**Kick-off: pocket quadcopter with camera and transmitter**

A consumer toy brand wants a pocket quadcopter with a nose camera, sold with its own hand-held transmitter. Teenagers will fly it indoors as a first drone. We make it under contract, 200,000 sets a year.

The aircraft may take up 80 x 80 x 35 mm over its turning propellers and weigh 25 g ready to fly. It must fly for 6 minutes, recharge within 30 minutes, answer the sticks at 30 m and send live 640 x 480 video to a phone.

It lives in a school bag. Aircraft and transmitter must travel as one pack of at most 150 x 105 x 55 mm and 170 g with batteries. The propellers must be protected, with no loose pouch to lose. One thumb should free the aircraft with less than 10 N.

Expect crashes into walls and falls from 1.5 m onto a wooden floor. The flight battery wears out first, so the owner must be able to change it without opening the rest. The brand may sell clip-on propeller guards later; leave them something to hold.

Fixed interfaces:
- The brand's USB charger gives 4.2 V and 0.6 A through a 2.0 x 0.6 mm round plug.
- The transmitter runs on AAA cells (LR03, up to 10.5 x 44.5 mm).
- Under the toy standards, the AAA cover opens only with a tool, and its screw stays with the cover.

The aim is 14 US dollars ex works for the packed set. At that price every motor, chip and minute of labour counts.

The maker is a plastic-toy factory. Its tools don't reliably fill broad housing walls thinner than 1 mm, and assembly is by hand with simple jigs.

---

**Lifting 21 g for six minutes**

I start with the rotors, because they set the battery and the battery sets the mass. I budget 21.3 g, so each of four rotors carries 5.3 g, or 0.052 N. With 34 mm propellers the disc area is 9.1 cm², and the ideal hover power is 0.052^1.5 / √(2 x 1.2 x 0.00091) = 0.25 W per rotor. If 40% of the shaft power does that work, the shaft needs 0.63 W. At an estimated 46,400 rpm that is 0.13 mN·m. A 6 x 15 mm coreless brushed motor is rated for 0.2 mN·m, with 0.5 at its peak, and drives the propeller directly.

Brushless motors would last longer, but each needs a three-phase bridge of six transistors, 24 in all. Brushed motors need one each. The 14 dollar aim decides for brushed.

The motors stand on a 37 mm square, which leaves 3 mm between neighbouring discs and makes the aircraft 71 mm square. The brief would allow 38 mm propellers on a 42 mm square. They would save about a tenth of the ideal power, but the motors would stand 3.5 mm further out, and whatever protects the aircraft would grow by about 8 mm across. I keep the small square and hold the larger one in reserve.

If the motors are 40% efficient, they draw 4 x 0.63 / 0.4 = 6.3 W, and the boards take 0.9 W. I allow 7.4 W on average, or 2 A at 3.7 V. Six minutes then take 0.74 Wh, exactly a 200 mAh cell of 5.5 g. A 300 mAh cell would weigh about 2.8 g more. Full speed is 54,000 rpm, so full thrust is (54/46.4)² = 1.35 times the weight; the bigger cell would cut that to 1.19, too little to catch a fall. I take the small cell. Its 25C rating gives 5 A, against about 4 A for the instant of spin-up.

**A hull that is also the motor mount**

The hull is an X in two ABS shells with 1 mm walls (the factory's least), parted 12 mm above the floor. Each motor stands on a ledge in a cup of the lower shell. Six ribs centre it and bite only 0.05 mm, because the channel for its leads slits the cup. The upper shell's cap traps the motor's shoulder with 0.1 mm of play. Four 1.4 x 5 mm screws from below clamp both shells and the cross-shaped flight board between them, so the board needs no fixings of its own. A lug outside each pod is the catch for a later guard.

The camera's Wi-Fi board stands 3 mm above the flight board on two soldered headers. It takes 0.2 A, about 0.7 W, so each flank gets an air slot of 15 x 0.8 mm. The receiver's aerial runs along the right flank and out at the tail; the Wi-Fi aerial stays on the left. Video uses 2412 MHz and the sticks 2470 to 2480 MHz.

The cell hangs below in a tray, held by three windowed straps of the lower shell that snap over barbs. Straps alone would open with a fingernail, so two more of the shells' 1.4 x 5 mm screws also hold the tray, by ears at its front left and rear right corners. With only one, the far end could be levered down. Screws, ears and bosses cost 0.4 g. For crashes I allow 1,000 g, as when a fall from 1.5 m is stopped within 1.5 mm: 70 N on the cell and its tray of about 1.6 g with screws, of which the single front strap takes half. Each strap has two legs of about 1 x 1 mm beside its window, so the pull there is 35 / 2, or about 17.5 MPa. The barb bears about 0.24 mm off the legs' middle, which adds 35 x 0.24 / (2 x 1 x 1² / 6), or about 25 MPa, and ABS bears only about 40. So the two screws must take the load; each ear then bends at its root with 35 x 2.3 / (4.6 x 2² / 6), or about 26 MPa. The tray's skids hang 0.3 mm above the floor, so in a flat landing the floor takes the load.

The propellers are PA6, which fills blades 0.55 to 0.9 mm thick. There are two hands, alike on the diagonals, so that their torques cancel; red ones mark the front. Each is pressed onto 3.5 mm of shaft.

**One pack for both**

A separate box for the aircraft would be at least 32 mm high. On a 28 mm transmitter that makes 60 mm, over the limit, and beside it the pack would be too wide. So the aircraft sinks into a round well between the sticks, under a clear lid. Its feet find four seats in the well's floor. The whole pack measures 132 x 93 x 48 mm.

Three AAA cells go under the well. Beneath the circuit board at the sides there is less than 10 mm inside the wall, too little for a 10.5 mm cell. The bay's roof ends 0.25 mm below the well. One U-shaped board wraps round the well and carries bought gimbals, switches and lamps, so nothing needs wiring but two battery leads and an aerial.

The lid turns on a steel pin 11 mm above its rim. Whatever lies below the pin at the back swings inward as the lid opens, toward the stowed blades. I therefore cut the skirt on a slant up to the hinge and let the case's collar rise behind it. At the front, a tab between two slits catches under a 0.8 mm bead. A 55° ramp under the bead lets the tab go when a thumb lifts its ledge. The lid is polycarbonate: it must be clear, and the tab must bend every time.

The battery door hooks in by two tabs and closes with one screw. The screw's 1.5 mm waist lies in a 1.8 mm hole that its 2.2 mm thread can't fall through.

At 200,000 sets a year, moulds pay for every housing part and button. The cases are ABS with 2 mm walls, drafted and parted at their joint. Sticks, pads and keys are pressed onto their switches over crush ribs, which absorb the moulding tolerance without splitting the hubs. Contacts are stamped from spring strip, and coil springs behind the cells take up their spread in length.

**Assembly and service**

On the bench, the boards, motors, aerials and camera are joined and tested as one set. The set is lowered into the bottom shell. The upper shell carries no wire, only a foam for the barometer, and closes with four screws. Then come the insulating sheet, pad, battery plug, cell, tray with its two screws, and propellers. In the transmitter, the finished board is screwed to the front case, and the back goes on with its leads soldered and long enough to lay it aside. A worn flight cell needs only two screws undone, the tray off and one plug pulled.

**What holds, and what must still be shown**

- Aircraft size: met, 71 x 71 x 28 mm against 80 x 80 x 35. Mass: about 21 g by the budget against 25; to be weighed.
- Flight time: 6 minutes on paper with no reserve, but at 2 A, or 10C, the cell gives less than its nominal charge. I expect a miss. The larger propellers are the first remedy, to be worked out and tested before release.
- Charging: 0.2 Ah at 0.6 A takes 20 minutes plus the taper; to be tested against 30. The jack fits the brand's plug.
- Range and video at 30 m: to be tested, since both radios share one small hull. The camera head gives 640 x 480.
- Pack size: met, 132 x 93 x 48 mm against 150 x 105 x 55. Pack mass: to be weighed; it may come close to the 170 g. Above that, the cases' 2 mm walls must get thinner.
- Protection: to be tested. The shut lid covers the propellers, but the owner must first turn the blades along the wall, and I estimate only 0.3 mm between them and the swinging lid. If they touch, the skirt must be cut back further.
- Opening force: about 6 N by estimate; to be tested.
- Falls and crashes: to be tested.
- Flight battery change: met, with a screwdriver; the safety laboratory must still judge the tray. Guards: the lugs are there; their hold is to be tested with a guard.
- AAA cells and cover: met; 10.5 mm cells lie 11 mm apart, a length of 44.5 mm leaves the spring 4.3 mm, and the cover needs a screwdriver and keeps its screw.
- Price: not costed; quotes for parts, moulds and labour must show the 14 dollars.

I accept one weak spot: thrust of 1.35 times the weight makes for gentle climbs. Three points stay open. The battery plug is rated 3.5 A and sees 4 A for an instant; the motors must start in turn, or a stronger plug is needed. The Wi-Fi board may run about 50 K above the room; this has to be measured in the closed hull, and the air slots enlarged if chip or shell can't bear it. The tray's ears meet their bosses after only 0.05 mm of overtravel, so whether all three straps click over their barbs is to be tested on the first mouldings; if not, the bosses must be shortened.

Two others I don't accept, and both must change before release. The tray's two screws come away in the owner's hand, and once they are lost, a fingernail opens the tray again. They must stay with the tray, and this need is missed. A lip like the one that keeps the AAA cover's screw would catch so small a thread by only about 0.1 mm. A keeper that surely holds has to be worked out and tried; the model has none.

Only firmware stops a blocked rotor, and a stalled motor can get hot enough to burn. Each motor needs a cut-out that ends a lasting stall without the firmware, and this need is missed. A resettable fuse is too coarse: it would have to carry about 0.7 A at full throttle and open at the 0.9 A of a stall, but such fuses commonly open only at about twice the current they hold. A circuit that tells the two apart, by current and time or by the motor's heat, has to be worked out and tried on stalled motors. The model doesn't have it.

design.py (build123d, millimetres) builds the pieces and their assembly, and ends with product, the parts list, where each made piece names the folder of its shop programs. Its other words: bodies: what moves as one, the first standing still; joins: how the copies of a body hold; joints: a tree, each at 0 in the pose drawn; after: joints that move first; holds_by: the pair that keeps a setting, or hand, or load; stops: copies that meet at the end of a range; cables: drawn only; order: each copy with the way it comes from, and how far; show: about six seconds of the product at work; beside: lies by the product; limbs: a latch, tab or flap that bends as part of its piece; yearly: how many are made in a year; spec: the ratings, loads, sizes and flows of such a product; turn: leaves its place by turning; drives: what moves each axis; balances: it walks, flies, swims or balances. Part 1 of 2:

FILE: design.py
"""CF922 pocket quadcopter with its transmitter, whose well is the aircraft's case."""

import functools
import math

from build123d import *


# ---- Aircraft: origin on the floor amid the motors, nose toward -y ----
MOTOR_PITCH = 37
ARM = MOTOR_PITCH / math.sqrt(2)  # middle to motor axis
HEIGHT = 28
SHELL, TRAY_WALL = 1, 1.1  # walls of shells and tray, thick enough to fill
SEAM, BELLY = 12, 9.5  # heights of the seam and of the lower shell's underside
WAIST, ARM_WIDTH = 11.5, 7  # half the hull's width between the arms; width of an arm
CROWN, RIDGE, DOME_R = 20.5, 17.4, 13  # the top falls from the crown to the arms' ridges
POD_D, POD_TOP, POD_NECK = 9, 21.1, 6.2
LUG_R, LUG_TOP, LUG_ANGLE = 5.7, 15, 40  # catch for a propeller guard
CUP_D, FOOT_D, NOTCH_W, NOTCH_H = 8, 6.8, 1.8, 3.6  # the cups' walls are thick enough to fill
VENTS = [(19.5, 0.7), (19.1, 1.95)]  # along and across the arm
VENT_L, VENT_W, VENT_SLANT, VENT_SILL = 2.8, 0.5, 8, 15.6  # narrow enough for the webs between them to fill
SIDE_SLOT_L, SIDE_SLOT_H = 15, 0.8  # air slots under the seam of each flank
PIN_HOLES, PIN_HOLE_D = [(-8.4, 10.8), (8.8, -6.6)], 0.9
LENS_Z, LENS_D, BARREL_D, HOOD_W, HOOD_TOP, NOSE = 13.3, 5.4, 4.3, 6.2, 16.5, 14
CAMERA, CAMERA_BACK, CAMERA_T = 5.6, -6.4, 1.8  # square sensor housing
TRAY_W, TRAY_FRONT, TRAY_Z, TRAY_RIM, TRAY_SIDE, TRAY_SILL, TRAY_OPEN = 23, 14.7, 0.9, 8.8, 8.2, 3.4, 19
STRAP_W, STRAP_T, STRAP_LEG, STRAP_TIP, WINDOW_Z, WINDOW_H, BARB = 5, 1.1, 1, 1, 2.4, 2.5, 0.5  # windowed straps carry the tray by its barbs
REAR_STRAP_X, REAR_STRAP_W = 8.4, 4
SKID_X, SKID_L, SKID_Z = 7, 24, 0.3  # in a hard landing the tray's skids meet the floor before the straps yield
TRAY_TOP = BELLY - 0.3  # overtravel for the barbs; the cell's pad presses the tray back onto them
TRAY_SCREW_AT, TRAY_BOSS_D = 19.5, 3.9  # two more shell screws keep the tray shut
TRAY_EAR_W, TRAY_EAR_Z, TRAY_EAR_TOP, TRAY_EAR_GAP = 4.6, 1.3, 3.3, 0.05  # the ears cut the barbs' overtravel to this gap
TRAY_SCREW_SEAT = TRAY_EAR_TOP - TRAY_WALL
MOTOR_D, MOTOR_L, MOTOR_Z, MOTOR_BOSS_D, MOTOR_BOSS_L = 6, 15, 5, 3.8, 2.4  # 615 coreless motor
SHAFT_D, SHAFT_GRIP = 0.8, 3.5
PLAY, BITE, SHAFT_BITE, RIB_R, RIB_L = 0.1, 0.1, 0.05, 0.2, 1.5  # pressed seats have play, and crush ribs that bite
MOTOR_BITE = 0.05  # the cups are slit for the leads, so their ribs bite lightly
PROP_D, HUB_D, HUB_H, HUB_EYE, BLADE_Z, BLADE_EDGE = 34, 3.3, 4.6, 0.7, 2.1, 0.36
# Blade stations: radius, width in plan, blade angle, thickness. Thick enough to fill
BLADE = [(1, 2, 28, 0.9), (3, 3.1, 30, 0.85), (5.5, 4.3, 29, 0.8), (8.5, 4.9, 26, 0.8), (11.5, 4.8, 23, 0.8),
         (14, 4.2, 20, 0.75), (15.8, 3.1, 18, 0.75), (16.7, 1.8, 16, 0.7), (PROP_D / 2, 0.7, 16, 0.55)]
SCREW_AT, SCREW_L, SCREW_PILOT, SCREW_CLEAR, BOSS_D = 15.5, 5, 1.1, 1.6, 2.9  # 1.4 mm shell screws
HEAD_SEAT, HEAD_ROOM, SEAT_BOSS_D = BELLY + 1.25, 2.9, 4.7  # their heads are sunk, away from the cell
BOARD_T, BOARD_INSET, BOARD_REACH = 0.8, 1.25, 21.4  # cross-shaped flight board
LEAD_AT, LEAD_GAP, LEAD_D, CHANNEL_W = 19.9, 1.6, 0.45, 1.6  # motor leads
GUIDE_X, GUIDE_T, GUIDE_W, GUIDE_H, GUIDE_PLAY = 9.8, 1, 2, 1.2, 0.15  # two posts locate the flight board and the upper shell
WIFI_W, WIFI_FRONT, WIFI_BACK = 16.4, -5.6, 7  # Wi-Fi board, stacked on the flight board
HEADERS, HEADER_PITCH, HEADER_W, HEADER_H, HEADER_PIN = [(7.3, -2.4), (-7.3, 3.4)], 1.27, 2.1, 3, 0.4  # its two rows of three pins
FLEX_SOCKET_Y, FLEX_T = -3.2, 0.15  # socket of the camera's lead
WIFI_AERIAL, RADIO_AERIAL, BARO_AT = (7.3, 2.4), (-9.4, -4.4), (-7.3, -7.9)
AERIAL_EXIT = -5.5  # the receiver's aerial stands out of the tail here
FOAM, FOAM_T, FOAM_SEAT = 4, 3, 16  # open-cell foam: stuck to a seat in the dome, it presses its dry face on the barometer
BAROMETER = (2, 2.5, 0.95)  # BMP280
CELL_W, CELL_L, CELL_T, CELL_PLAY = 20, 25, 6, 0.4  # 602023 pouch cell with 2 mm for its protection board
FLOOR_WINDOW, SHEET, SHEET_T, SHEET_Y = (12, 8), (16, 12), 0.2, -2.6
CELL_PAD, CELL_PAD_T, CELL_PAD_Y = (18, 12), 2, -5
SOCKET_AT, SOCKET_SIZE, PLUG_SIZE, PLUG_IN, PLUG_PITCH = (0, 6.7), (6.75, 6.1, 2), (4, 5.5, 1.3), 4, 1.5  # Molex Pico-Lock, undone only to change the cell
JACK_AT, JACK_SIZE, JACK_BORE, JACK_PIN, JACK_DEPTH = (7, 8.65), (3.6, 7.5, 2.8), 2.1, 0.5, 6.5  # DC jack for the USB charger's 2.0 x 0.6 plug
SWITCH_AT, SWITCH_SIZE, SWITCH_THROW, SWITCH_KNOB = (0, 8.9), (6.7, 2.7, 1.4), 1.5, 2.5  # MSK-12C02 slide switch

# ---- Transmitter: origin on the floor under the middle of the lid, sticks toward +y ----
WALL = 2
FACE, SPLIT, BEVEL, LIP = 28, 20.5, 5, 1.5
# Right half of the outline, from the front round to the back: x, y, corner radius
CASE = [(30.3, -36, 25), (69, -55.4, 17.2), (58.2, 47, 15), (32.5, 47, 14), (22.9, 41.2, 1.5), (17.8, 46.3, 11), (6, 48.3, 10), (0, 50.3, 12)]
BACK = [(0.15, 13), (1.4, 7.5), (4.5, 2.6), (9, 0)]  # the back rounds in: inset, height
STICK_AT, PIVOT_Z, STICK_TILT = (42, 28.8), 21, 25
BEZEL_R, OPENING, OPENING_R, DOME, SKIRT_ANGLE, CAP_WALL = 15.2, 18.6, 6.5, 13.2, 66, 1.1
NECK_D, THUMB_D, THUMB_H, STEM_D, STEM_FLATS, STEM_H = 6.2, 12.6, 19.5, 4, 3, 17.4
DIMPLE_D, DIMPLES = 1.3, [(0, 1), (2.2, 5), (4.4, 10)]  # rings of dimples: radius, count
PLATEAU_R, SADDLE_Z, EYE_Z, EYE_Y, EYE_R, STEP_W = 17.3, 27, 25.8, 72.2, 38.4, 3.2
EYE_BROW_Y, EYE_BROW_R, EYE_RISE, BEZEL_RING_R = 13.3, 32, 0.4, 14.3  # the eye lies between two arcs
PAD_AT, PAD_D, PAD_TOP, PAD_PIVOT, PAD_TILT, PAD_STEM, PAD_STEM_TOP = (48.6, -3), 14.4, 29.5, 20.5, 4, 3.2, 26
KEY_AT, KEY_ANGLE, KEYS = (47.6, -26.7), 36.5, [(0, 5.2), (7.8, 4.2), (14.1, 3.2)]  # along the row, diameter
KEY_TOP, KEY_FOOT, KEY_TRAVEL, TACT, TACT_H, PLUNGER_D, PLUNGER_TOP = 29, 20, 0.25, 4.5, 3.2, 2.4, 22.5
POWER_Y, POWER_D, POWER_TOP, POWER_TRAVEL, POWER_STEM, POWER_STEM_TOP = 40, 9.2, 27.8, 1.5, (3, 2), 24.5
BUTTON_GAP, FLANGE_GAP, PAD_GAP, PAD_FLANGE_GAP = 0.35, 0.5, 0.75, 1.1  # room beside buttons and over their flanges
LED_AT, LED_D, LED_TOP = (10.1, 39.3), 3, 27.3
GROOVE_Y, GROOVE_W, RECESS = 8.4, 1.2, 0.6
PANEL = [(26, 22, 0), (37.6, 12, 6), (38.2, -6, 18), (58.5, -26, 7.4), (48.5, -35.6, 6.8), (33, -26.6, 30), (18, -25.8, 0)]
GRILLE = [(30, 8.4, 0), (37, 8.4, 0), (37.6, -12.6, 5), (30, -14.4, 0)]
GRILLE_RIBS, GRILLE_SLANT, GRILLE_DEPTH = (4.2, -0.6, -5.4), 28, 1
WELL_FLOOR, WELL_WALL, WELL_R, MOUTH_R, COLLAR_R, COLLAR_TOP = 15, 1.4, 31.2, 33.1, 34.9, 30
SEAT_D, SEAT_HOLE = 7.6, 4
LID_D, LID_WALL, LID_RIM, LID_CROWN, LID_BAND, LID_HEX, LID_OPEN = 68.8, 1.3, 44, 48, 2.4, 13, 208
GATE_MARK_D, GATE_MARK_H = 3.2, 0.2
SKIRT_FOOT, SKIRT_HEAD, BACK_WALL = (21, COLLAR_TOP), (31, 42), 36  # the lid's skirt slants up to the hinge to swing past the stowed blades, and the collar rises after it
HINGE_Y, HINGE_Z, KNUCKLE_R, TOWER_W, TOWER_Y, TOWER_TOP, HINGE_LUG_W, PIN_D = 32.8, 41, 2, 11.8, 29.3, 35, 5.8, 1.5
PIN_L, KNURL_L, KNURL_D = 12, 2.5, PIN_D + 2 * BITE
KNUCKLE_X, KNUCKLE_W = HINGE_LUG_W / 2 + 0.25, (TOWER_W - HINGE_LUG_W) / 2 - 0.3
CATCH_W, CATCH_ROOT, BEAD_W, BEAD_Z, BEAD, BEAD_RAMP = 12, 41, 6, 31.6, 0.8, 55
BEAD_CREST, BEAD_TOP, CATCH_BEND = BEAD_Z + BEAD / math.tan(math.radians(BEAD_RAMP)), BEAD_Z + 2.6, 7.5
BEAD_FLANK = 35  # the bead's slanted flanks find the lid's window through the play of the hinge, and centre the lid
TX_BOARD_Z, TX_BOARD_T, TX_BOARD_INSET = 11.9, 1.6, 3.5
TX_TOP = TX_BOARD_Z + TX_BOARD_T
CASE_SCREWS, BOARD_SCREWS = [(53, 12), (35.5, -30)], [(40.5, 10), (56, -17)]
TX_SCREW_D, TX_SCREW_L, TX_PILOT, TX_CLEAR, TX_BOSS_D, TX_HEAD = 2.2, 8, 1.75, 2.5, 5, 4.6
AAA_L, AAA_PITCH, AAA_Z = 44.3, 11, 6.85  # IEC LR03
BAY_W, BAY_TOP, BAY_WALL, DOOR_T = 33.6, 12.35, 1.4, 1.5  # battery bay and door
DOOR_L, DOOR_W, DOOR_SLIDE, DOOR_TAB, DOOR_TAB_X, DOOR_SCREW_Y, DOOR_EAR = 54, 37, 2.2, 7, 13, 23.5, 3.3
DOOR_WAIST_D, DOOR_WAIST_L, DOOR_LIP_D, DOOR_SWING = 1.5, 3.4, 1.8, 12  # the door's screw is captive
STRIP, CONTACT_W, CONTACT_H, CONTACT_GRIP, CONTACT_BARB = 0.3, 9, 10.5, 2, 0.8  # contact plates
LEAF_W, LEAF_TIP, LEAF_ROOT, LEAF_ANGLE, LEAF_R, LEAF_GAP = 2, 1.6, 3.6, 30, 4 * STRIP, 0.6  # their lanced tongues
LEAF_L = LEAF_TIP + math.radians(LEAF_ANGLE) * (LEAF_R + STRIP / 2)
LEAF_RISE = LEAF_R * (1 - math.cos(math.radians(LEAF_ANGLE))) + LEAF_TIP * math.sin(math.radians(LEAF_ANGLE))
SPRING_D, SPRING_WIRE, SPRING_COILS, SPRING_FREE, SPRING_L = 5.5, 0.5, 3, 7.5, 4.5  # still presses a cell of the shortest length, 43.3
BAY_L = AAA_L + SPRING_L + LEAF_RISE + 2 * STRIP
BUZZER_AT, SOUND_HOLE_D = (-47, -16), 2
SUPPLY_PADS, TX_AERIAL = [(38, -5), (-38, -5)], (54, 29)

# ---- Where the two stand on the floor ----
AIRCRAFT = Location((0, 0, 0))
TRANSMITTER = Location((-78, 66, 0), (0, 0, 31))


# ---- Shapes that many pieces use ----
def peg(d, z0, z1, draft=1):
    """A round boss or core pin, d across at z0, that narrows toward z1."""
    plane = Plane((0, 0, z0), z_dir=(0, 0, z1 - z0))
    if not draft:
        return Solid.make_cylinder(d / 2, abs(z1 - z0), plane)
    return Solid.make_cone(d / 2, d / 2 - abs(z1 - z0) * math.tan(math.radians(draft)), abs(z1 - z0), plane)


def outline(corners, inset=0, z=0):
    """A face through corners (x, y, radius), given anticlockwise, with every side moved in by inset."""
    points, rounds = [Vector(x, y, z) for x, y, _ in corners], []
    for k, (_, _, radius) in enumerate(corners):
        come, go = (points[k] - points[k - 1]).normalized(), (points[(k + 1) % len(points)] - points[k]).normalized()
        turn = math.atan2(come.cross(go).Z, come.dot(go))
        inward = Vector(0, 0, 1).cross(come + go).normalized()
        corner, side = points[k] + inward * inset / math.cos(turn / 2), math.copysign(1, turn)
        radius = max(radius - side * inset, 0.1) if radius else 0
        reach = radius * math.tan(abs(turn) / 2)
        rounds.append((corner - come * reach, corner + inward * side * radius * (1 / math.cos(turn / 2) - 1), corner + go * reach))
    edges = []
    for before, (start, middle, end) in zip(rounds[-1:] + rounds, rounds):
        edges.append(Edge.make_line(before[2], start))
        if start != end:
            edges.append(Edge.make_three_point_arc(start, middle, end))
    return Face(Wire(edges))


def stack(corners, *levels, ruled=True):
    """A solid through the outline at levels (inset, z)."""
    return Solid.make_loft([outline(corners, inset, z).outer_wire() for inset, z in levels], ruled)


def drafted(corners, z0, z1, draft=1):
    """The outline at z0, narrowing toward z1."""
    return stack(corners, (0, z0), (abs(z1 - z0) * math.tan(math.radians(draft)), z1))


def oblong(x0, x1, y0, y1, r=0):
    return [(x0, y0, r), (x1, y0, r), (x1, y1, r), (x0, y1, r)]


def block(w, l, z0, z1, r=0, draft=1):
    """A rib, pad or pocket, w by l at z0, that narrows toward z1."""
    return drafted(oblong(-w / 2, w / 2, -l / 2, l / 2, r), z0, z1, draft)


def turned(*points, angle=360):
    """A solid of revolution about z through points (r, z), spread evenly about +x."""
    profile = Face(Wire.make_polygon([(r, 0, z) for r, z in points]))
    return Solid.revolve(profile, angle, Axis.Z).rotate(Axis.Z, -angle / 2 if angle < 360 else 0)


def across(width, *points):
    """A prism of that width along x through points (y, z)."""
    return Solid.extrude(Face(Wire.make_polygon([(-width / 2, y, z) for y, z in points])), (width, 0, 0))


def rod(d, start, end):
    way = Vector(end) - Vector(start)
    return Solid.make_cylinder(d / 2, way.length, Plane(start, z_dir=way))


def crush_ribs(across_seat, mouth, floor, angles, bite=BITE):
    """Ribs along a seat's wall, from a lead-in at mouth to the seat's floor. They yield, so the hub round them doesn't."""
    rib = turned((0, mouth), (RIB_R / 8, mouth), (RIB_R, mouth + math.copysign(0.4, floor - mouth)), (RIB_R, floor), (0, floor))
    return [Rot(0, 0, angle) * Pos(across_seat / 2 - bite + RIB_R, 0) * rib for angle in angles]


def both(*places):
    """Each place on the right, and its twin on the left."""
    return [(side * x, y) for x, y in places for side in (1, -1)]


def flipped(corners):
    return [(-x, y, r) for x, y, r in corners[::-1]]


def on_arms(along, aside=0):
    """The same place on each of the four arms, with x outward."""
    return [Rot(0, 0, angle) * Pos(along, aside) for angle in (225, 315, 45, 135)]


# ---- Aircraft ----
FLANK_R = (WAIST - ARM_WIDTH / math.sqrt(2)) / (math.sqrt(2) - 1)  # one arc joins two arms


def star(reach, r=0):
    """Corners of the hull in plan, with arms that end at reach."""
    one = [(reach, -ARM_WIDTH / 2, r), (reach, ARM_WIDTH / 2, r), (ARM_WIDTH / 2, ARM_WIDTH / 2, FLANK_R)]
    return [(*tuple(Vector(x, y).rotate(Axis.Z, angle))[:2], radius) for angle in (45, 135, 225, 315) for x, y, radius in one]


@functools.cache
def hull(inset=0):
    """The domed X above the seam: eight like patches, each from the rim up to an arm's ridge."""
    radius, base, end = FLANK_R + inset, SEAM - inset / 3, ARM - 0.5

    def rim(x):
        on_arc = min(abs(x), radius / math.sqrt(2))
        return WAIST + FLANK_R - math.sqrt(radius**2 - on_arc**2) + abs(x) - on_arc

    def height(x, y):
        a, b = max(1 - (y / rim(x)) ** 2, 0), 1 - (x / rim(y)) ** 2
        full = 4 * a * b / (a + b) ** 2 * (1 - 0.4 * (a - b) ** 2)
        top = RIDGE + (CROWN - RIDGE) * math.exp(-(x * x + y * y) / DOME_R**2) - inset
        return base + (top - base) * (math.sqrt(full + 0.01) - 0.1) / (math.sqrt(1.01) - 0.1)

    last, rows = (end - ARM_WIDTH / 2 + inset) / math.sqrt(2), []
    for k in range(11):
        x, ridge = last * k / 10, end / math.sqrt(2) * k / 10
        shares = [math.cos(math.pi / 2 * j / 10) for j in range(11)]
        plan = [(ridge + (x - ridge) * s, ridge + (rim(x) - ridge) * s) for s in shares]
        rows.append([(px, py, height(px, py) if j else base) for j, (px, py) in enumerate(plan)])
    patch = Face.make_surface_from_array_of_points(rows, tol=0.005, min_deg=3, max_deg=5)
    pair = [patch, patch.mirror(Plane((0, 0, 0), z_dir=(1, -1, 0)))]
    arch = [e for f in pair for e in f.edges() if (e @ 0.5).dot(Vector(1, 1).normalized()) > end - 0.01]
    tip = Edge.make_line(rows[-1][0], (rows[-1][0][1], rows[-1][0][0], base))
    faces = [f.rotate(Axis.Z, angle) for angle in (0, 90, 180, 270) for f in (*pair, Face(Wire([*arch, tip])))]
    bottom = Face(Wire([e for f in faces for e in f.edges() if abs((e @ 0.5).Z - base) < 0.01]))
    return Solid(Shell([*faces, bottom])).fix()


@functools.cache
def pod_cap():
    with BuildPart() as cap:
        with BuildSketch(Plane.XZ):
            with BuildLine():
                shoulder = (POD_D / 2 - 0.1, RIDGE - 0.6)
                Polyline((POD_NECK / 2, POD_TOP), (0, POD_TOP), (0, SEAM), (POD_D / 2, SEAM), shoulder)
                Spline(shoulder, (POD_NECK / 2 + 0.35, POD_TOP - 0.7), tangents=((-0.02, 1), (-0.55, 1)))
                Polyline((POD_NECK / 2 + 0.35, POD_TOP - 0.7), (POD_NECK / 2 + 0.05, POD_TOP - 0.6), (POD_NECK / 2, POD_TOP))
            make_face()
        revolve(axis=Axis.Z)
    return cap.part


MOTOR_TOP = MOTOR_Z + MOTOR_L
BOARD_TOP = SEAM + BOARD_T
WIFI_Z = BOARD_TOP + HEADER_H
WIFI_TOP = WIFI_Z + BOARD_T


def rim_notches():
    """An arch for the lens barrel, and notches at the tail for the switch, the charge jack and the receiver's aerial."""
    with BuildPart() as notches:
        with BuildSketch(Plane.XZ.offset(NOSE + 1)):
            with Locations((0, LENS_Z - 2)):
                SlotCenterToCenter(4, BARREL_D + 0.1, rotation=90)
        extrude(amount=-7.5)
        with Locations((SWITCH_AT[0], WAIST)):
            add(block(SWITCH_SIZE[0] + 0.7, 4.6, SEAM - 1, BOARD_TOP + SWITCH_SIZE[2] + 0.15, draft=3))
        with Locations((JACK_AT[0], WAIST + 1)):
            add(block(JACK_SIZE[0] + 0.8, 7, SEAM - 1, BOARD_TOP + JACK_SIZE[2] + 0.15, draft=3))
        with Locations((AERIAL_EXIT, WAIST + 1)):
            add(block(1.5, 4, SEAM - 1, BOARD_TOP + 1.5, draft=3))
    return notches.solids()


def vent_sills():
    """A land on the low side of each outer vent takes off its knife edge."""
    along, aside = VENTS[-1]
    return [place * Rot(0, 0, side * VENT_SLANT) * block(VENT_L + 0.1, VENT_W + 0.3, CROWN, VENT_SILL, VENT_W / 2, 0.6)
            for side in (1, -1) for place in on_arms(along, side * (aside + 0.25))]


def make_upper_shell():
    with BuildPart() as inner:  # screw bosses, and a ring as the seat of the barometer's foam
        with Locations(*on_arms(SCREW_AT)):
            add(peg(BOSS_D + 0.2, CROWN, BOARD_TOP))
        with Locations(BARO_AT):
            add(peg(FOAM, CROWN, FOAM_SEAT))
            add(peg(FOAM - 2 * SHELL, FOAM_SEAT, CROWN), mode=Mode.SUBTRACT)
        add(hull(SHELL / 2), mode=Mode.INTERSECT)
    with BuildPart() as shell:
        add(hull())
        with Locations(*on_arms(ARM)):
            add(pod_cap())
            add(turned((3.6, SEAM), (LUG_R, SEAM), (LUG_R - 0.05, LUG_TOP - 0.3), (LUG_R - 0.3, LUG_TOP), (POD_D / 2 + 0.4, LUG_TOP),
                       (POD_D / 2 + 0.3, LUG_TOP - 0.6), (3.6, LUG_TOP - 0.6), angle=2 * LUG_ANGLE))
        add(stack(oblong(-HOOD_W / 2, HOOD_W / 2, -NOSE, -6, 0.7), (0, SEAM), (0.07, HOOD_TOP - 0.4), (0.4, HOOD_TOP)))
        add(hull(SHELL), mode=Mode.SUBTRACT)
        add(inner.part)
        with Locations(*on_arms(ARM)):  # the cap traps the motor's shoulder
            add(turned((0, SEAM), (MOTOR_D / 2 + 0.4, SEAM), (MOTOR_D / 2 + 0.14, SEAM + 0.5), (MOTOR_D / 2 + 0.05, MOTOR_TOP - 0.3), (MOTOR_D / 2 - 0.3, MOTOR_TOP + 0.1),
                       (MOTOR_BOSS_D / 2 + 0.35, MOTOR_TOP + 0.1), (MOTOR_BOSS_D / 2 + 0.3, POD_TOP), (0, POD_TOP)), mode=Mode.SUBTRACT)
        with Locations(*on_arms(SCREW_AT)):
            add(peg(SCREW_PILOT, BOARD_TOP, HEAD_SEAT + SCREW_L + 0.7, 0), mode=Mode.SUBTRACT)
            add(peg(SCREW_CLEAR, BOARD_TOP, BOARD_TOP + 0.3, 45), mode=Mode.SUBTRACT)
        add(rim_notches() + vent_sills(), mode=Mode.SUBTRACT)
        with BuildSketch(Plane.XY.offset(SEAM)):  # vents over the lamps, and two pin holes
            for along, aside in VENTS:
                for side in (1, -1):
                    with Locations(*on_arms(along, side * aside)):
                        SlotOverall(VENT_L, VENT_W, rotation=side * VENT_SLANT)
            with Locations(*PIN_HOLES):
                Circle(PIN_HOLE_D / 2)
        extrude(amount=CROWN - SEAM, mode=Mode.SUBTRACT)
    return shell.part


CELL_ROOM = CELL_L / 2 + CELL_PLAY
TRAY_BACK = CELL_ROOM + TRAY_WALL
STRAP_Y = TRAY_BACK + PLAY  # inner face of the straps
STRAPS = [(Rot(0, 0, 180), STRAP_W), *[(Pos(*at), REAR_STRAP_W) for at in both((REAR_STRAP_X, 0))]]  # place, width
TRAY_SCREWS = on_arms(TRAY_SCREW_AT)[1::2]  # front left and rear right


def strap_window(width):
    return drafted(oblong(STRAP_LEG - width / 2, width / 2 - STRAP_LEG, TRAY_BACK, 2 * TRAY_BACK), WINDOW_Z, WINDOW_Z + WINDOW_H, 0)


def strap(width):
    """Hangs outside the tray's wall from a root on the hull. A nail under its chamfered tip lifts it off the barb."""
    floor, outer = BELLY + SHELL, STRAP_Y + STRAP_T
    section = across(2 * width, (WAIST, BELLY), (STRAP_Y - 0.25, BELLY), (STRAP_Y, TRAY_TOP), (STRAP_Y + 0.08, STRAP_TIP + 0.6), (STRAP_Y + 0.45, STRAP_TIP),
                     (outer - 0.09, STRAP_TIP), (outer, floor), (WAIST, floor))
    return (section & block(width + 0.1, 4 * outer, floor + 1, 0, draft=0.6)) - strap_window(width)


def floor_openings():
    """The cradle of the lens barrel and the flanks' air slots; and a window under the board, the battery plug's way and the motor leads' channels."""
    return [rod(BARREL_D + 0.1, (0, -NOSE - 0.5, LENS_Z), (0, -8, LENS_Z)),
            *[Pos(*at) * block(5, SIDE_SLOT_L, SEAM, SEAM - SIDE_SLOT_H, draft=3) for at in both((WAIST + 1, 0))],
            Pos(0, SHEET_Y) * block(*FLOOR_WINDOW, BELLY + SHELL + 0.1, BELLY - 0.1, 1, 3),
            Pos(*SOCKET_AT) * drafted(oblong(-SOCKET_SIZE[0] / 2 - 0.4, SOCKET_SIZE[0] / 2 + 0.4, -SOCKET_SIZE[1] / 2 - 0.3, WAIST, 0.4), SEAM, BELLY - 0.1, 3),
            *[arm * drafted(oblong(-CUP_D / 2 - 0.25, 0, -CHANNEL_W / 2 - 0.05, CHANNEL_W / 2 + 0.05), SEAM, MOTOR_Z, 0.6) for arm in on_arms(ARM)],
            *[arm * block(1.2, CHANNEL_W + 0.1, SEAM, BELLY + SHELL, draft=0.6) for arm in on_arms(ARM - POD_D / 2)]]


def make_lower_shell():
    floor = BELLY + SHELL
    with BuildPart() as shell:
        add(stack(star(ARM), (0, SEAM), (0.1, SEAM - 1.2), (0.4, BELLY + 0.45), (0.9, BELLY)))
        add(drafted(oblong(-HOOD_W / 2, HOOD_W / 2, -NOSE, -8, 0.7), SEAM, BELLY))  # chin under the lens
        add([place * strap(width) for place, width in STRAPS])
        add(stack(star(ARM), (SHELL, SEAM), (SHELL + 0.1, floor + 0.4), (SHELL + 0.4, floor)), mode=Mode.SUBTRACT)
        with Locations(*on_arms(ARM)):  # motor cups on notched feet
            add(turned((0, 0), (FOOT_D / 2 - 0.3, 0), (FOOT_D / 2, 0.4), (CUP_D / 2 - 0.05, MOTOR_Z - 0.8), (CUP_D / 2 + 0.05, SEAM - 1.2), (POD_D / 2 - 0.12, SEAM - 0.8),
                       (POD_D / 2 - 0.1, SEAM), (0, SEAM)))
            add(block(1.8, POD_D + 0.3, SEAM, BELLY - 1.5, 0.3))
        with Locations(*on_arms(ARM - CUP_D / 2)):  # duct for the motor leads
            add(block(2.4, CHANNEL_W + 2 * SHELL + 0.2, floor, MOTOR_Z, 0.6))
        with Locations(*on_arms(SCREW_AT)):  # seats of the flight board
            add(peg(SEAT_BOSS_D, floor - 0.1, SEAM))
            add(peg(HEAD_ROOM, BELLY, HEAD_SEAT), mode=Mode.SUBTRACT)
            add(peg(SCREW_CLEAR, BELLY, SEAM, 0), mode=Mode.SUBTRACT)
        with Locations(*on_arms(ARM)):
            bore = (MOTOR_D + PLAY) / 2
            add(turned((0, 0), (FOOT_D / 2 - SHELL, 0), (FOOT_D / 2 - SHELL - 0.1, MOTOR_Z), (bore, MOTOR_Z), (bore, MOTOR_Z + 2.7), (bore + 0.05, SEAM - 0.3),
                       (bore + 0.35, SEAM), (0, SEAM)), mode=Mode.SUBTRACT)
            add(crush_ribs(MOTOR_D, MOTOR_Z + RIB_L + 0.4, MOTOR_Z, range(30, 360, 60), MOTOR_BITE))
            add(block(NOTCH_W, 2 * POD_D, 0, NOTCH_H, draft=2), mode=Mode.SUBTRACT)
            add(drafted(oblong(0, POD_D, -NOTCH_W / 2, NOTCH_W / 2), 0, NOTCH_H, 2), mode=Mode.SUBTRACT)
            add(drafted(oblong(-POD_D, 0, -NOTCH_W / 2 - 0.1, NOTCH_W / 2 + 0.1), 0, MOTOR_Z, 2), mode=Mode.SUBTRACT)
        add(floor_openings(), mode=Mode.SUBTRACT)
        with Locations(Rot(0, 0, 0), Rot(0, 0, 180)):  # guide posts with a lead-in, tied to the wall
            post = oblong(GUIDE_X - GUIDE_T / 2, GUIDE_X + GUIDE_T / 2, -GUIDE_W / 2, GUIDE_W / 2, 0.45)
            add(stack(post, (-0.03, floor - 0.1), (0, BOARD_TOP), (0.25, SEAM + GUIDE_H)))
            add(drafted(oblong(GUIDE_X, WAIST - SHELL / 2, -GUIDE_W / 2 - 0.1, GUIDE_W / 2 + 0.1), floor - 0.1, SEAM - SIDE_SLOT_H))
        with Locations(*TRAY_SCREWS):  # bosses for the tray's screws
            add(peg(TRAY_BOSS_D, BELLY + SHELL / 2, TRAY_EAR_TOP + TRAY_EAR_GAP, 0.6))
            add(peg(SCREW_PILOT, TRAY_EAR_TOP, TRAY_SCREW_SEAT + SCREW_L + 0.7, 0), mode=Mode.SUBTRACT)
            add(peg(SCREW_CLEAR, TRAY_EAR_TOP + TRAY_EAR_GAP, TRAY_EAR_TOP + TRAY_EAR_GAP + 0.3, 45), mode=Mode.SUBTRACT)
    return shell.part


TRAY_PLAN = oblong(-TRAY_W / 2, TRAY_W / 2, -TRAY_FRONT, TRAY_BACK, 1.4)
CHANNEL_HALF = STRAP_W / 2 + PLAY  # the front strap lies in a channel of the tray's wall


def tray_rim():
    """What is cut from the tray's walls: they rise to the shell only behind the straps, and bear on them at their roots."""
    return [*[Pos(*at) * block(TRAY_W, TRAY_FRONT, BELLY + 1, TRAY_RIM, draft=5) for at in both((TRAY_W / 2 + CHANNEL_HALF + TRAY_WALL + 0.1, -TRAY_FRONT))],
            block(2 * TRAY_W, 2 * CELL_ROOM - 0.6, BELLY + 1, TRAY_SIDE, draft=5),  # lower sides
            block(2 * TRAY_W, TRAY_OPEN, BELLY + 1, TRAY_SILL, draft=6),  # open sides
            Pos(SOCKET_AT[0], TRAY_BACK) * block(PLUG_SIZE[0], 4, BELLY + 1, TRAY_SILL, draft=3)]  # slot for the battery lead


def make_battery_tray():
    floor, crest = TRAY_Z + TRAY_WALL, STRAP_Y + 0.05 + BARB
    with BuildPart() as tray:
        add(stack(TRAY_PLAN, (0, TRAY_TOP), (0.1, TRAY_Z + 0.3), (0.4, TRAY_Z)))
        with Locations(*TRAY_SCREWS):  # ears with the screws' heads sunk in them
            add(drafted(oblong(-8.5, TRAY_EAR_W / 2, -TRAY_EAR_W / 2, TRAY_EAR_W / 2, 2.2), TRAY_EAR_TOP, TRAY_EAR_Z))
            add(peg(HEAD_ROOM, TRAY_EAR_Z, TRAY_SCREW_SEAT), mode=Mode.SUBTRACT)
            add(peg(SCREW_CLEAR, TRAY_EAR_Z, TRAY_EAR_TOP, 0), mode=Mode.SUBTRACT)
        add(stack(TRAY_PLAN, (TRAY_WALL, TRAY_TOP), (TRAY_WALL + 0.1, floor)), mode=Mode.SUBTRACT)
        add(drafted(oblong(-CHANNEL_HALF - TRAY_WALL - 0.1, CHANNEL_HALF + TRAY_WALL + 0.1, -TRAY_BACK - 0.2, 0.1 - CELL_ROOM), floor - 0.1, TRAY_TOP, 0.7))
        add(drafted(oblong(-CHANNEL_HALF - 0.1, CHANNEL_HALF + 0.1, -2 * TRAY_FRONT, 0.1 - TRAY_BACK), 0, TRAY_TOP, 0.6), mode=Mode.SUBTRACT)
        with Locations(*both((REAR_STRAP_X - REAR_STRAP_W / 2 - PLAY - TRAY_WALL / 2, TRAY_BACK))):  # cheeks beside the rear straps
            add(block(TRAY_WALL, 1.6, TRAY_TOP, TRAY_Z + 0.4, draft=0.6))
        add(tray_rim(), mode=Mode.SUBTRACT)
        for place, width in STRAPS:
            add(place * across(width - 2 * STRAP_LEG - 0.3, (TRAY_BACK - 0.3, WINDOW_Z), (crest, WINDOW_Z), (crest, WINDOW_Z + 0.6), (TRAY_BACK - 0.3, WINDOW_Z + WINDOW_H)))
        with Locations(*both((SKID_X, 0))):
            add(block(TRAY_WALL, SKID_L, TRAY_Z, SKID_Z, 0.4, 5))
    return tray.part


def blade_section(radius, width, angle, thickness, hand):
    """Flat below and cambered above, with a small land at each edge; hand 1 lifts when it turns anticlockwise."""
    slope = hand * math.tan(math.radians(angle))
    at = lambda y, up: (radius, y, BLADE_Z + slope * y + up)
    half, land = width / 2, BLADE_EDGE / 2
    return Wire([Edge.make_line(at(-half, -land), at(half, -land)), Edge.make_line(at(half, -land), at(half, land)),
                 Edge.make_spline([at(half, land), at(0, thickness - land), at(-half, land)], parameters=[0, 0.5, 1]), Edge.make_line(at(-half, land), at(-half, -land))])


def propeller(hand):
    with BuildPart() as prop:
        add(peg(HUB_D, 0, HUB_H, 0))
        fillet(prop.edges().sort_by(Axis.Z)[-1], 1.1)
        with PolarLocations(0, 2):
            add(Solid.make_loft([blade_section(*station, hand) for station in BLADE]))
        add(turned((0, 0), (SHAFT_D / 2 + 0.25, 0), (SHAFT_D / 2 + 0.02, 0.3), (SHAFT_D / 2 + 0.02, SHAFT_GRIP), (0, SHAFT_GRIP)), mode=Mode.SUBTRACT)
        add(peg(HUB_EYE, HUB_H, HUB_H - 0.4, 5), mode=Mode.SUBTRACT)
        add(crush_ribs(SHAFT_D, 0.3, SHAFT_GRIP, range(0, 360, 90), SHAFT_BITE))
    return prop.part


def make_propeller_ccw():
    return propeller(1)


def make_propeller_cw():
    return propeller(-1)


def make_motor_stator():
    """Steel can, tubular magnet round two bronze bushes, and the brush cap."""
    with BuildPart() as stator:
        add(turned((0, 0), (MOTOR_D / 2, 0), (MOTOR_D / 2, MOTOR_L - 0.4), (MOTOR_D / 2 - 0.4, MOTOR_L), (MOTOR_BOSS_D / 2, MOTOR_L), (MOTOR_BOSS_D / 2, MOTOR_L + MOTOR_BOSS_L - 0.3),
                   (MOTOR_BOSS_D / 2 - 0.3, MOTOR_L + MOTOR_BOSS_L), (0, MOTOR_L + MOTOR_BOSS_L)))
        add(turned((0, 1), (0.85, 1), (0.85, 2.3), (2.7, 2.3), (2.7, 14.2), (2.1, 14.2), (2.1, 3.5), (SHAFT_D / 2 + 0.02, 3.5), (SHAFT_D / 2 + 0.02, MOTOR_L + MOTOR_BOSS_L),
                   (0, MOTOR_L + MOTOR_BOSS_L)), mode=Mode.SUBTRACT)
    return stator.part


def make_motor_rotor():
    """Commutator, cup winding and shaft."""
    tip = HEIGHT - HUB_H + SHAFT_GRIP - MOTOR_Z
    with BuildPart() as rotor:
        add(turned((0, 1.1), (0.75, 1.1), (0.75, 2.5), (2.58, 2.5), (2.58, 13.8), (2.22, 13.8), (2.22, 3.35), (SHAFT_D / 2, 3.35), (SHAFT_D / 2, tip), (0, tip)))
    return rotor.part


def make_flight_board():
    with BuildPart() as board:
        with BuildSketch():
            add(outline(star(BOARD_REACH + BOARD_INSET, BOARD_INSET + 0.6), BOARD_INSET))
            add(outline(oblong(-CAMERA / 2 - 0.3, CAMERA / 2 + 0.3, -2 * WAIST, CAMERA_BACK + 0.2, 0.6)), mode=Mode.SUBTRACT)
            with Locations(*on_arms(SCREW_AT)):
                Circle(SCREW_CLEAR / 2, mode=Mode.SUBTRACT)
            with PolarLocations(GUIDE_X + GUIDE_T / 2, 2):
                RectangleRounded(2 * GUIDE_T + GUIDE_PLAY, GUIDE_W + GUIDE_PLAY, 0.5, mode=Mode.SUBTRACT)
        extrude(amount=BOARD_T)
    return board.part


def plate(w, l, t, r):
    with BuildPart() as sheet:
        with BuildSketch():
            RectangleRounded(w, l, r)
        extrude(amount=t)
    return sheet.part


def make_wifi_board():
    with BuildPart() as board:
        with BuildSketch():
            add(outline(oblong(-WIFI_W / 2, WIFI_W / 2, WIFI_FRONT, WIFI_BACK, 1)))
        extrude(amount=BOARD_T)
    return board.part


def make_board_header():
    """Three pins along y in two plastic strips, which set the gap between the boards."""
    with BuildPart() as header:
        with Locations((0, 0, 0.5), (0, 0, HEADER_H - 0.5)):
            Box(HEADER_W, 3 * HEADER_PITCH, 1)
        with GridLocations(0, HEADER_PITCH, 1, 3):
            Box(HEADER_PIN, HEADER_PIN, HEADER_H, align=(Align.CENTER, Align.CENTER, Align.MIN))
    return header.part


def make_barometer():
    return plate(*BAROMETER, 0.1)


def make_barometer_foam():
    return plate(FOAM, FOAM, FOAM_T, 0.5)


def make_insulating_sheet():
    return plate(*SHEET, SHEET_T, 1)


def make_cell_pad():
    return plate(*CELL_PAD, CELL_PAD_T, 1)


def make_camera():
    """Sensor housing, lens barrel and front ring, looking along -y."""
    with BuildPart() as camera:
        with Locations((0, CAMERA_BACK - CAMERA_T / 2)):
            Box(CAMERA, CAMERA_T, CAMERA)
        add(rod(BARREL_D, (0, CAMERA_BACK - 1, 0), (0, -NOSE - 0.1, 0)))
        add(rod(LENS_D, (0, -NOSE - 0.1, 0), (0, -NOSE - 0.9, 0)))
        chamfer(camera.faces().sort_by(Axis.Y)[0].edges(), 0.25)
        add(rod(LENS_D - 1.6, (0, -NOSE - 0.5, 0), (0, -NOSE - 1, 0)), mode=Mode.SUBTRACT)
        add(rod(LENS_D - 3, (0, -NOSE, 0), (0, -NOSE - 0.8, 0)))
        fillet(camera.faces().filter_by(Axis.Y).sort_by(Axis.Y)[1].edges(), 0.25)
    return camera.part


def make_flight_cell():
    with BuildPart() as cell:
        Box(CELL_W, CELL_L, CELL_T, align=(Align.CENTER, Align.CENTER, Align.MIN))
        fillet(cell.edges(), 1.2)
    return cell.part


def make_battery_socket():
    """Hangs under the board, open toward +y, with a keyway."""
    w, l, h = SOCKET_SIZE
    with BuildPart() as socket:
        Box(w, l, h, align=(Align.CENTER, Align.CENTER, Align.MAX))
        with Locations((0, l / 2, -h / 2)):
            Box(PLUG_SIZE[0] - 0.05, 2 * PLUG_IN, PLUG_SIZE[2], mode=Mode.SUBTRACT)
        with Locations((0, l / 2, -h)):
            Box(1.1, 2 * PLUG_IN, h, mode=Mode.SUBTRACT)
    return socket.part


def make_battery_plug():
    with BuildPart() as plug:
        Box(*PLUG_SIZE, align=(Align.CENTER, Align.MIN, Align.CENTER))
        with Locations((0, PLUG_SIZE[1] / 2, -PLUG_SIZE[2] / 2)):
            Box(1, PLUG_SIZE[1], 0.5)
    return plug.part


def make_charge_jack():
    """Open toward +y, with its plus pin sunk in the bore."""
    w, l, h = JACK_SIZE
    with BuildPart() as jack:
        Box(w, l, h, align=(Align.CENTER, Align.CENTER, Align.MIN))
        add(rod(JACK_BORE, (0, l / 2, h / 2), (0, l / 2 - JACK_DEPTH, h / 2)), mode=Mode.SUBTRACT)
        add(rod(JACK_PIN, (0, l / 2 - 1.5, h / 2), (0, l / 2 - JACK_DEPTH, h / 2)))
    return jack.part


def make_slide_switch():
    w, l, h = SWITCH_SIZE
    with BuildPart() as switch:
        Box(w, l, h, align=(Align.CENTER, Align.CENTER, Align.MIN))
        with Locations((0, l / 2, h / 2)):
            Box(SWITCH_THROW + 1.3, 3, 0.84, mode=Mode.SUBTRACT)
    return switch.part


def make_slide_knob():
    with BuildPart() as knob:
        with Locations((SWITCH_THROW / 2, 0, SWITCH_SIZE[2] / 2)):
            Box(1.3, SWITCH_SIZE[1] / 2 + SWITCH_KNOB, 0.8, align=(Align.CENTER, Align.MIN, Align.CENTER))
    return knob.part


def tapping_screw(d, length):
    """Pan head with a cross recess; the shank points to -z."""
    head, high = 1.9 * d, 0.83 * d
    with BuildPart() as screw:
        add(turned((0, -length), (0.1 * d, -length), (d / 2, 0.8 * d - length), (d / 2, 0), (head / 2, 0), (head / 2, 0.58 * high), (0.35 * head, high), (0, high)))
        with Locations((0, 0, high)):
            for angle in (0, 90):
                Box(d, 0.22 * d, high, rotation=(0, 0, angle), mode=Mode.SUBTRACT)
    return screw.part


def make_shell_screw():
    return tapping_screw(1.4, SCREW_L)


# ---- Transmitter ----
OUTLINE = CASE + flipped(CASE[:-1])
KEY_PLACES = [(KEY_AT[0] - along * math.cos(math.radians(KEY_ANGLE)), KEY_AT[1] + along * math.sin(math.radians(KEY_ANGLE))) for along, _ in KEYS]


@functools.cache
def front_skin(inset=0):
    """The bevelled face, stepped down between the sticks to a saddle and to the eye round the power button."""
    slant = inset * math.tan(math.radians(22.5))
    with BuildPart() as saddle:
        add(drafted(oblong(-36, 36, 22, 55), FACE + 1, SADDLE_Z - inset, 0))
        with Locations(*both(STICK_AT)):
            rise = FACE - SADDLE_Z
            add(turned((0, SADDLE_Z - inset), (PLATEAU_R + STEP_W, SADDLE_Z - inset), (PLATEAU_R - STEP_W, FACE + rise - inset), (PLATEAU_R - STEP_W, FACE + 2), (0, FACE + 2)), mode=Mode.SUBTRACT)
    with BuildPart() as skin:
        add(stack(OUTLINE, (inset, SPLIT - inset), (inset + 0.05, FACE - BEVEL - slant), (BEVEL + slant, FACE - inset)))
        add(saddle.part, mode=Mode.SUBTRACT)
        with Locations((0, EYE_Y, -inset)):
            add(turned((0, EYE_Z), (EYE_R, EYE_Z), (EYE_R + 2 * STEP_W, 2 * SADDLE_Z - EYE_Z), (0, 2 * SADDLE_Z - EYE_Z)), mode=Mode.SUBTRACT)
    return skin.part


def ball(r, z=0):
    return Solid.make_sphere(r, Plane((0, 0, z)))


def cap_of(r, z0):
    """What lies above z0 of a sphere about the stick's pivot."""
    return ball(r, PIVOT_Z) & peg(2 * r + 2, z0, PIVOT_Z + r + 1, 0)


def side_groove(depth):
    """The grooves, right and left, that run over face, bevel and side, as prisms of one section (x, z)."""
    edge = CASE[2][0] + (CASE[1][0] - CASE[2][0]) * (CASE[2][1] - GROOVE_Y) / (CASE[2][1] - CASE[1][1])
    points = [(37, FACE + 1), (37, FACE - depth), (edge - BEVEL - 0.25, FACE - depth), (edge - 0.45, FACE - BEVEL - 0.4), (edge - 0.4, SPLIT), (edge - 0.7, 8), (edge + 3, 8), (edge + 3, FACE + 1)]
    return [across(GROOVE_W, *points).rotate(Axis.Z, -90 * side).translate((0, GROOVE_Y, 0)) for side in (1, -1)]


def skirt_cut(gap=0):
    """What lies under the slant of the lid's skirt, moved back by gap."""
    (y0, z0), (y1, z1) = SKIRT_FOOT, SKIRT_HEAD
    return across(2 * LID_D, (y0 + gap - (y1 - y0) / 10, z0 - (z1 - z0) / 10), (LID_D, z0 - (z1 - z0) / 10), (LID_D, z1), (y1 + gap, z1))

def make_front_case():
    under, well_under = FACE - WALL, WELL_FLOOR - WELL_WALL
    with BuildPart() as eye:
        add(Pos(0, EYE_Y) * peg(2 * EYE_R + 0.4, EYE_Z - 0.5, EYE_Z + EYE_RISE, 45))
        add(Pos(0, EYE_BROW_Y) * peg(2 * EYE_BROW_R + 1, EYE_Z - 0.5, EYE_Z + EYE_RISE, 45), mode=Mode.INTERSECT)
    with BuildPart() as back_wall:
        add(turned((MOUTH_R, COLLAR_TOP), (LID_D / 2, COLLAR_TOP), (LID_D / 2 - 0.08, BACK_WALL), (MOUTH_R + 0.08, BACK_WALL)))
        add(skirt_cut(0.4), mode=Mode.INTERSECT)
        add(block(TOWER_W - 1, 2 * LID_D, HINGE_Z, FACE), mode=Mode.SUBTRACT)
    with BuildPart() as case:
        add(front_skin())
        for side in (list, flipped):  # polished panels, and ribbed grilles beside the lid
            add(drafted(side(PANEL[::-1]), FACE + 0.2, FACE - RECESS, 10), mode=Mode.SUBTRACT)
            add(drafted(side(GRILLE[::-1]), FACE + 0.2, FACE - GRILLE_DEPTH, 10), mode=Mode.SUBTRACT)
        with Locations(*[Pos(side * 35.4, y) * Rot(0, 0, -side * GRILLE_SLANT) for y in GRILLE_RIBS for side in (1, -1)]):
            add(block(4.6, 1.1, under + 0.5, FACE - 0.2, draft=5))
        add(side_groove(RECESS), mode=Mode.SUBTRACT)
        add(peg(2 * COLLAR_R + 0.2, FACE - BEVEL - 1, COLLAR_TOP, 0.7))
        add(eye.part)
        with Locations(*both(STICK_AT)):
            add(cap_of(BEZEL_R, under + 0.5))
            add(turned((0, under - 0.4), (BEZEL_RING_R + 0.05, under - 0.4), (BEZEL_RING_R, FACE + 0.2), (DOME - 0.3, FACE + 0.6), (0, FACE + 0.6)))
        add(front_skin(WALL), mode=Mode.SUBTRACT)
        add(stack(OUTLINE, (WALL / 2, SPLIT), (WALL / 2 + 0.04, SPLIT + LIP + 0.15)), mode=Mode.SUBTRACT)  # rebate for the rear case's lip
        # the well, with seats for the aircraft's feet
        add(turned((0, well_under), (WELL_R + WELL_WALL, well_under), (WELL_R + WELL_WALL + 0.2, SPLIT + 1), (COLLAR_R - 0.3, under - 1), (COLLAR_R - 0.2, under + 0.5), (0, under + 0.5)))
        with BuildPart(mode=Mode.SUBTRACT):
            add(turned((0, WELL_FLOOR), (WELL_R - 0.5, WELL_FLOOR), (WELL_R, WELL_FLOOR + 0.5), (WELL_R + 0.2, SPLIT + 1.5), (MOUTH_R - 0.1, under - 1), (MOUTH_R, COLLAR_TOP), (0, COLLAR_TOP)))
        with GridLocations(MOTOR_PITCH, MOTOR_PITCH, 2, 2):
            add(peg(SEAT_D, WELL_FLOOR, WELL_FLOOR - 0.25, 10), mode=Mode.SUBTRACT)
            add(peg(SEAT_HOLE, WELL_FLOOR, well_under, 0), mode=Mode.SUBTRACT)
        # hinge tower, cored from below, with two knuckles
        add(drafted(oblong(-TOWER_W / 2 - 0.3, TOWER_W / 2 + 0.3, TOWER_Y - 1.6, WELL_R + 0.6), WELL_FLOOR - 0.2, SPLIT + 1, 0.6))
        add(drafted(oblong(-TOWER_W / 2 - 0.15, TOWER_W / 2 + 0.15, TOWER_Y - 0.25, WELL_R + 1.45), SPLIT, under, 0.6))
        add(drafted(oblong(-TOWER_W / 2 - 0.1, TOWER_W / 2 + 0.1, TOWER_Y - 0.15, HINGE_Y + KNUCKLE_R + 0.15), EYE_Z - 0.5, TOWER_TOP, 0.6))
        with Locations(*both((KNUCKLE_X + KNUCKLE_W / 2, 0))):
            add(across(KNUCKLE_W, (TOWER_Y, TOWER_TOP), (HINGE_Y + KNUCKLE_R, TOWER_TOP), (HINGE_Y + KNUCKLE_R - 0.06, HINGE_Z), (HINGE_Y - KNUCKLE_R + 0.06, HINGE_Z), (TOWER_Y + 0.05, HINGE_Z - KNUCKLE_R)))
            add(rod(2 * KNUCKLE_R - 0.12, (-KNUCKLE_W / 2, HINGE_Y, HINGE_Z), (KNUCKLE_W / 2, HINGE_Y, HINGE_Z)))
        add(back_wall.part)
        add(drafted(oblong(-TOWER_W / 2 + 1.4, TOWER_W / 2 - 1.4, TOWER_Y + 0.2, COLLAR_R + 1), well_under, SPLIT - 0.5, 0.6), mode=Mode.SUBTRACT)
        add(drafted(oblong(-TOWER_W / 2 + 1.5, TOWER_W / 2 - 1.5, TOWER_Y + 1.1, HINGE_Y + KNUCKLE_R - 1.1), SPLIT - 1, TOWER_TOP - 1.5, 0.6), mode=Mode.SUBTRACT)
        add(rod(PIN_D - 0.02, (-TOWER_W, HINGE_Y, HINGE_Z), (TOWER_W, HINGE_Y, HINGE_Z)), mode=Mode.SUBTRACT)
        # post with the bead that holds the lid shut; its underside is a steep ramp, which lets go at a lift of about 6 N at the ledge
        post = MOUTH_R - 0.45
        add(drafted(oblong(-BEAD_W / 2, BEAD_W / 2, -post - 0.1, -post + 1.5), SPLIT, BEAD_TOP, 0.6))
        add(across(BEAD_W - 0.4, (-post + 0.3, SPLIT + 2), (-MOUTH_R - 0.6, under - 1), (-MOUTH_R - 0.6, COLLAR_TOP), (-post + 0.3, COLLAR_TOP)))
        bead = turned((MOUTH_R - BEAD, 2 * BEAD_Z - BEAD_CREST), (MOUTH_R + BEAD, BEAD_CREST), (MOUTH_R + BEAD, BEAD_CREST + 0.2), (post - 0.15, BEAD_TOP), (MOUTH_R - BEAD, BEAD_TOP), angle=20)
        half, root = BEAD_W / 2 - 0.3, PLAY - MOUTH_R
        flanks = [(0, root - half * math.tan(math.radians(BEAD_FLANK)), 0), (half, root, 0), (half, 0, 0), (-half, 0, 0), (-half, root, 0)]
        add(Rot(0, 0, -90) * bead & drafted(flanks, FACE, HINGE_Z, 0))
        with Locations(*both(STICK_AT)):
            add(cap_of(DOME + 0.4, PIVOT_Z + 0.5), mode=Mode.SUBTRACT)
            add(block(OPENING + 0.3, OPENING + 0.3, FACE + 9, FACE, OPENING_R), mode=Mode.SUBTRACT)
        with Locations(*both(PAD_AT)):
            add(turned((0, under - 1), (PAD_D / 2 + PAD_GAP, under - 1), (PAD_D / 2 + PAD_GAP, FACE - 0.4), (PAD_D / 2 + 1.1, FACE), (0, FACE)), mode=Mode.SUBTRACT)
        for place, (_, d) in zip(KEY_PLACES, KEYS):
            with Locations(*both(place)):
                add(peg(d + 2 * BUTTON_GAP, under - 1, FACE, 0), mode=Mode.SUBTRACT)
        with Locations((0, POWER_Y)):
            add(peg(POWER_D + 2 * BUTTON_GAP, EYE_Z - WALL, FACE, 0), mode=Mode.SUBTRACT)
        with Locations(*both(LED_AT)):
            add(peg(LED_D + 2 * BUTTON_GAP, EYE_Z - WALL, FACE, 0), mode=Mode.SUBTRACT)
        with Locations(*both(*CASE_SCREWS, *BOARD_SCREWS)):
            add(peg(TX_BOSS_D + 0.1, under + 0.3, TX_TOP, 0.6))
            add(peg(TX_PILOT + 0.08, TX_TOP, under - 0.5, 0.5), mode=Mode.SUBTRACT)
    return case.part


@functools.cache
def rear_skin(inset=0):
    levels = [(inset + side, z + inset * (1 - z / BACK[0][1]) ** 2) for side, z in BACK]
    with BuildPart() as skin:
        add(stack(OUTLINE, (inset, SPLIT), levels[0]))
        add(stack(OUTLINE, *[(side - inset * (1 - z / BACK[0][1]) * 0.5, z) for side, z in levels], ruled=False))
    return skin.part


CELL_ROWS = [-AAA_PITCH, 0, AAA_PITCH]
DOOR_SEAT = oblong(-DOOR_L / 2 - 0.2, DOOR_L / 2 + 0.2, -DOOR_W / 2 - 0.2, DOOR_W / 2 + DOOR_SLIDE + 0.2, 1)
EAR_SEAT = oblong(-4.25, 4.25, DOOR_SCREW_Y - 4.1, DOOR_SCREW_Y + 4.1 + DOOR_SLIDE, 2)
SCREW_SEAT = TX_BOARD_Z - 1.2  # heads of the case screws bear here


def lead_hole():
    """Opens the bay's end wall behind an end contact, for its lead."""
    return drafted(oblong(BAY_L / 2 - 0.3, BAY_L / 2 + 3, AAA_PITCH - 1.7, AAA_PITCH + 1.7), BAY_TOP + 1.1, BAY_TOP - 3.4, 3)


def make_rear_case():
    with BuildPart() as posts:  # screw wells and a post under the power switch
        with Locations(*both(*CASE_SCREWS)):
            add(peg(TX_HEAD + 3, 0, TX_BOARD_Z))
        with Locations((0, POWER_Y)):
            add(peg(2.6, 0, TX_BOARD_Z))
        add(rear_skin(WALL / 2), mode=Mode.INTERSECT)
    with BuildPart() as lip:
        add(stack(OUTLINE, (WALL / 2 + 0.1, SPLIT), (WALL / 2 + 0.14, SPLIT + LIP)))
        add(stack(OUTLINE, (WALL, SPLIT), (WALL - 0.02, SPLIT + LIP)), mode=Mode.SUBTRACT)
    with BuildPart() as case:
        add(rear_skin())
        add(side_groove(RECESS), mode=Mode.SUBTRACT)
        add(rear_skin(WALL), mode=Mode.SUBTRACT)
        add([posts.part, lip.part])
        with Locations(*both(*CASE_SCREWS)):
            add(peg(TX_HEAD + 0.4, -0.1, SCREW_SEAT), mode=Mode.SUBTRACT)
            add(peg(TX_CLEAR, SCREW_SEAT, TX_BOARD_Z, 0), mode=Mode.SUBTRACT)
        with Locations(BUZZER_AT), HexLocations(1.7, 3, 3):
            add(peg(SOUND_HOLE_D, 0, WALL, 0), mode=Mode.SUBTRACT)
        # battery bay and the door's seat
        add([stack(corners, (-1.4, 1), (-1.3, depth + 1.4)) for corners, depth in ((DOOR_SEAT, DOOR_T), (EAR_SEAT, DOOR_EAR))])
        add(block(BAY_L + 2 * BAY_WALL + 0.2, BAY_W + 2 * BAY_WALL, DOOR_T, BAY_TOP + 1, 1.5, 0.6))
        with Locations((0, DOOR_SCREW_Y)):
            add(peg(TX_BOSS_D, DOOR_EAR, DOOR_EAR + TX_SCREW_L + 1))
        add([drafted(DOOR_SEAT, 0, DOOR_T), drafted(EAR_SEAT, 0, DOOR_EAR)], mode=Mode.SUBTRACT)
        add(block(BAY_L + 0.26, BAY_W + 0.2, DOOR_T, BAY_TOP, draft=0.6), mode=Mode.SUBTRACT)
        with Locations((0, DOOR_SCREW_Y)):
            add(peg(TX_PILOT + 0.06, DOOR_EAR, DOOR_EAR + TX_SCREW_L - 0.3, 0.5), mode=Mode.SUBTRACT)
        with Locations(*both((DOOR_TAB_X, -DOOR_W / 2 - 1))):  # pockets for the door's tabs
            add(block(DOOR_TAB + 0.8, 5.6, DOOR_T + 1.6, DOOR_T - 0.1, draft=0), mode=Mode.SUBTRACT)
        with Locations((0, AAA_PITCH / 2), (0, -AAA_PITCH / 2)):  # ridges between the cells
            add(across(BAY_L - 12, (-2, BAY_TOP + 0.1), (-0.45, AAA_Z + 2.4), (0.45, AAA_Z + 2.4), (2, BAY_TOP + 0.1)))
        with Locations(Rot(0, 0, 0), Rot(0, 0, 180)):  # the contacts' top edges are pressed into slots
            add(drafted(oblong(BAY_L / 2 - 1.4, BAY_L / 2 + 0.5, -BAY_W / 2 - 0.5, BAY_W / 2 + 0.5), BAY_TOP + 0.1, BAY_TOP - CONTACT_GRIP))
            for y, width in ((AAA_PITCH, CONTACT_W), (-AAA_PITCH / 2, CONTACT_W + AAA_PITCH)):
                add(drafted(oblong(BAY_L / 2 - STRIP + 0.01, BAY_L / 2, y - width / 2 - PLAY / 2, y + width / 2 + PLAY / 2), BAY_TOP - CONTACT_GRIP, BAY_TOP, 0), mode=Mode.SUBTRACT)
            add(lead_hole(), mode=Mode.SUBTRACT)
    return case.part


def make_battery_door():
    """Its screw cuts through the ear's lip once, and then lies there by its waist. Undone, it swings the door open about the tabs and stays in it."""
    with BuildPart() as door:
        add(drafted(oblong(-DOOR_L / 2, DOOR_L / 2, -DOOR_W / 2, DOOR_W / 2, 1), DOOR_T, 0))
        add(drafted(oblong(-4, 4, 0, DOOR_SCREW_Y + 3.9, 2), DOOR_T, 0))
        with Locations((0, DOOR_SCREW_Y)):  # ear with the screw's head sunk in it
            add(block(8, 7.8, DOOR_T, DOOR_EAR, 2))
            add(peg(TX_HEAD + 0.2, 0, DOOR_EAR - 1.3), mode=Mode.SUBTRACT)
            add(peg(DOOR_LIP_D, 0, DOOR_EAR, 0), mode=Mode.SUBTRACT)
        with Locations(*both((DOOR_TAB_X, -DOOR_W / 2))):
            add(across(DOOR_TAB, (1.5, DOOR_T), (1.45, DOOR_T + 1.2), (-1.4, DOOR_T + 1.2), (-1.8, DOOR_T + 0.8), (-1.8, DOOR_T)))
        with Locations(*[(0, y) for y in (9, 11.5, 14)]):  # thumb grooves
            add(block(14, 1.2, 0, 0.35, 0.4, 10), mode=Mode.SUBTRACT)
    return door.part


def lid_dome(inset):
    """Round wall, flat band and six facets that rise to a hexagon."""
    r, rim = LID_D / 2 - inset, LID_RIM - inset
    ring = lambda radius, z: [Vector(radius, 0, z).rotate(Axis.Z, 30 * k) for k in range(13)]
    band, hexagon = ring(LID_D / 2 - LID_BAND - inset / 4, rim), ring(LID_HEX - inset / 8, LID_CROWN - inset)
    with BuildPart() as dome:
        add(turned((0, COLLAR_TOP - inset), (r, COLLAR_TOP - inset), (r - 0.24, rim - 0.5), (r - 0.7, rim), (0, rim)))
        add(Solid.make_loft([Wire([Edge.make_three_point_arc(*band[k:k + 3]) for k in range(0, 12, 2)]), Wire.make_polygon(hexagon[:12:2])], True))
    return dome.part


def tower_notch():
    return drafted(oblong(-TOWER_W / 2 - 1.1, TOWER_W / 2 + 1.1, TOWER_Y - 1.6, LID_D), COLLAR_TOP, LID_CROWN, 3)


def lid_slits():
    """The catch is a tab between two slits."""
    return [Pos(*at) * block(1.9, 6, COLLAR_TOP, CATCH_ROOT, draft=3) for at in both((CATCH_W / 2 + 0.5, -LID_D / 2))]
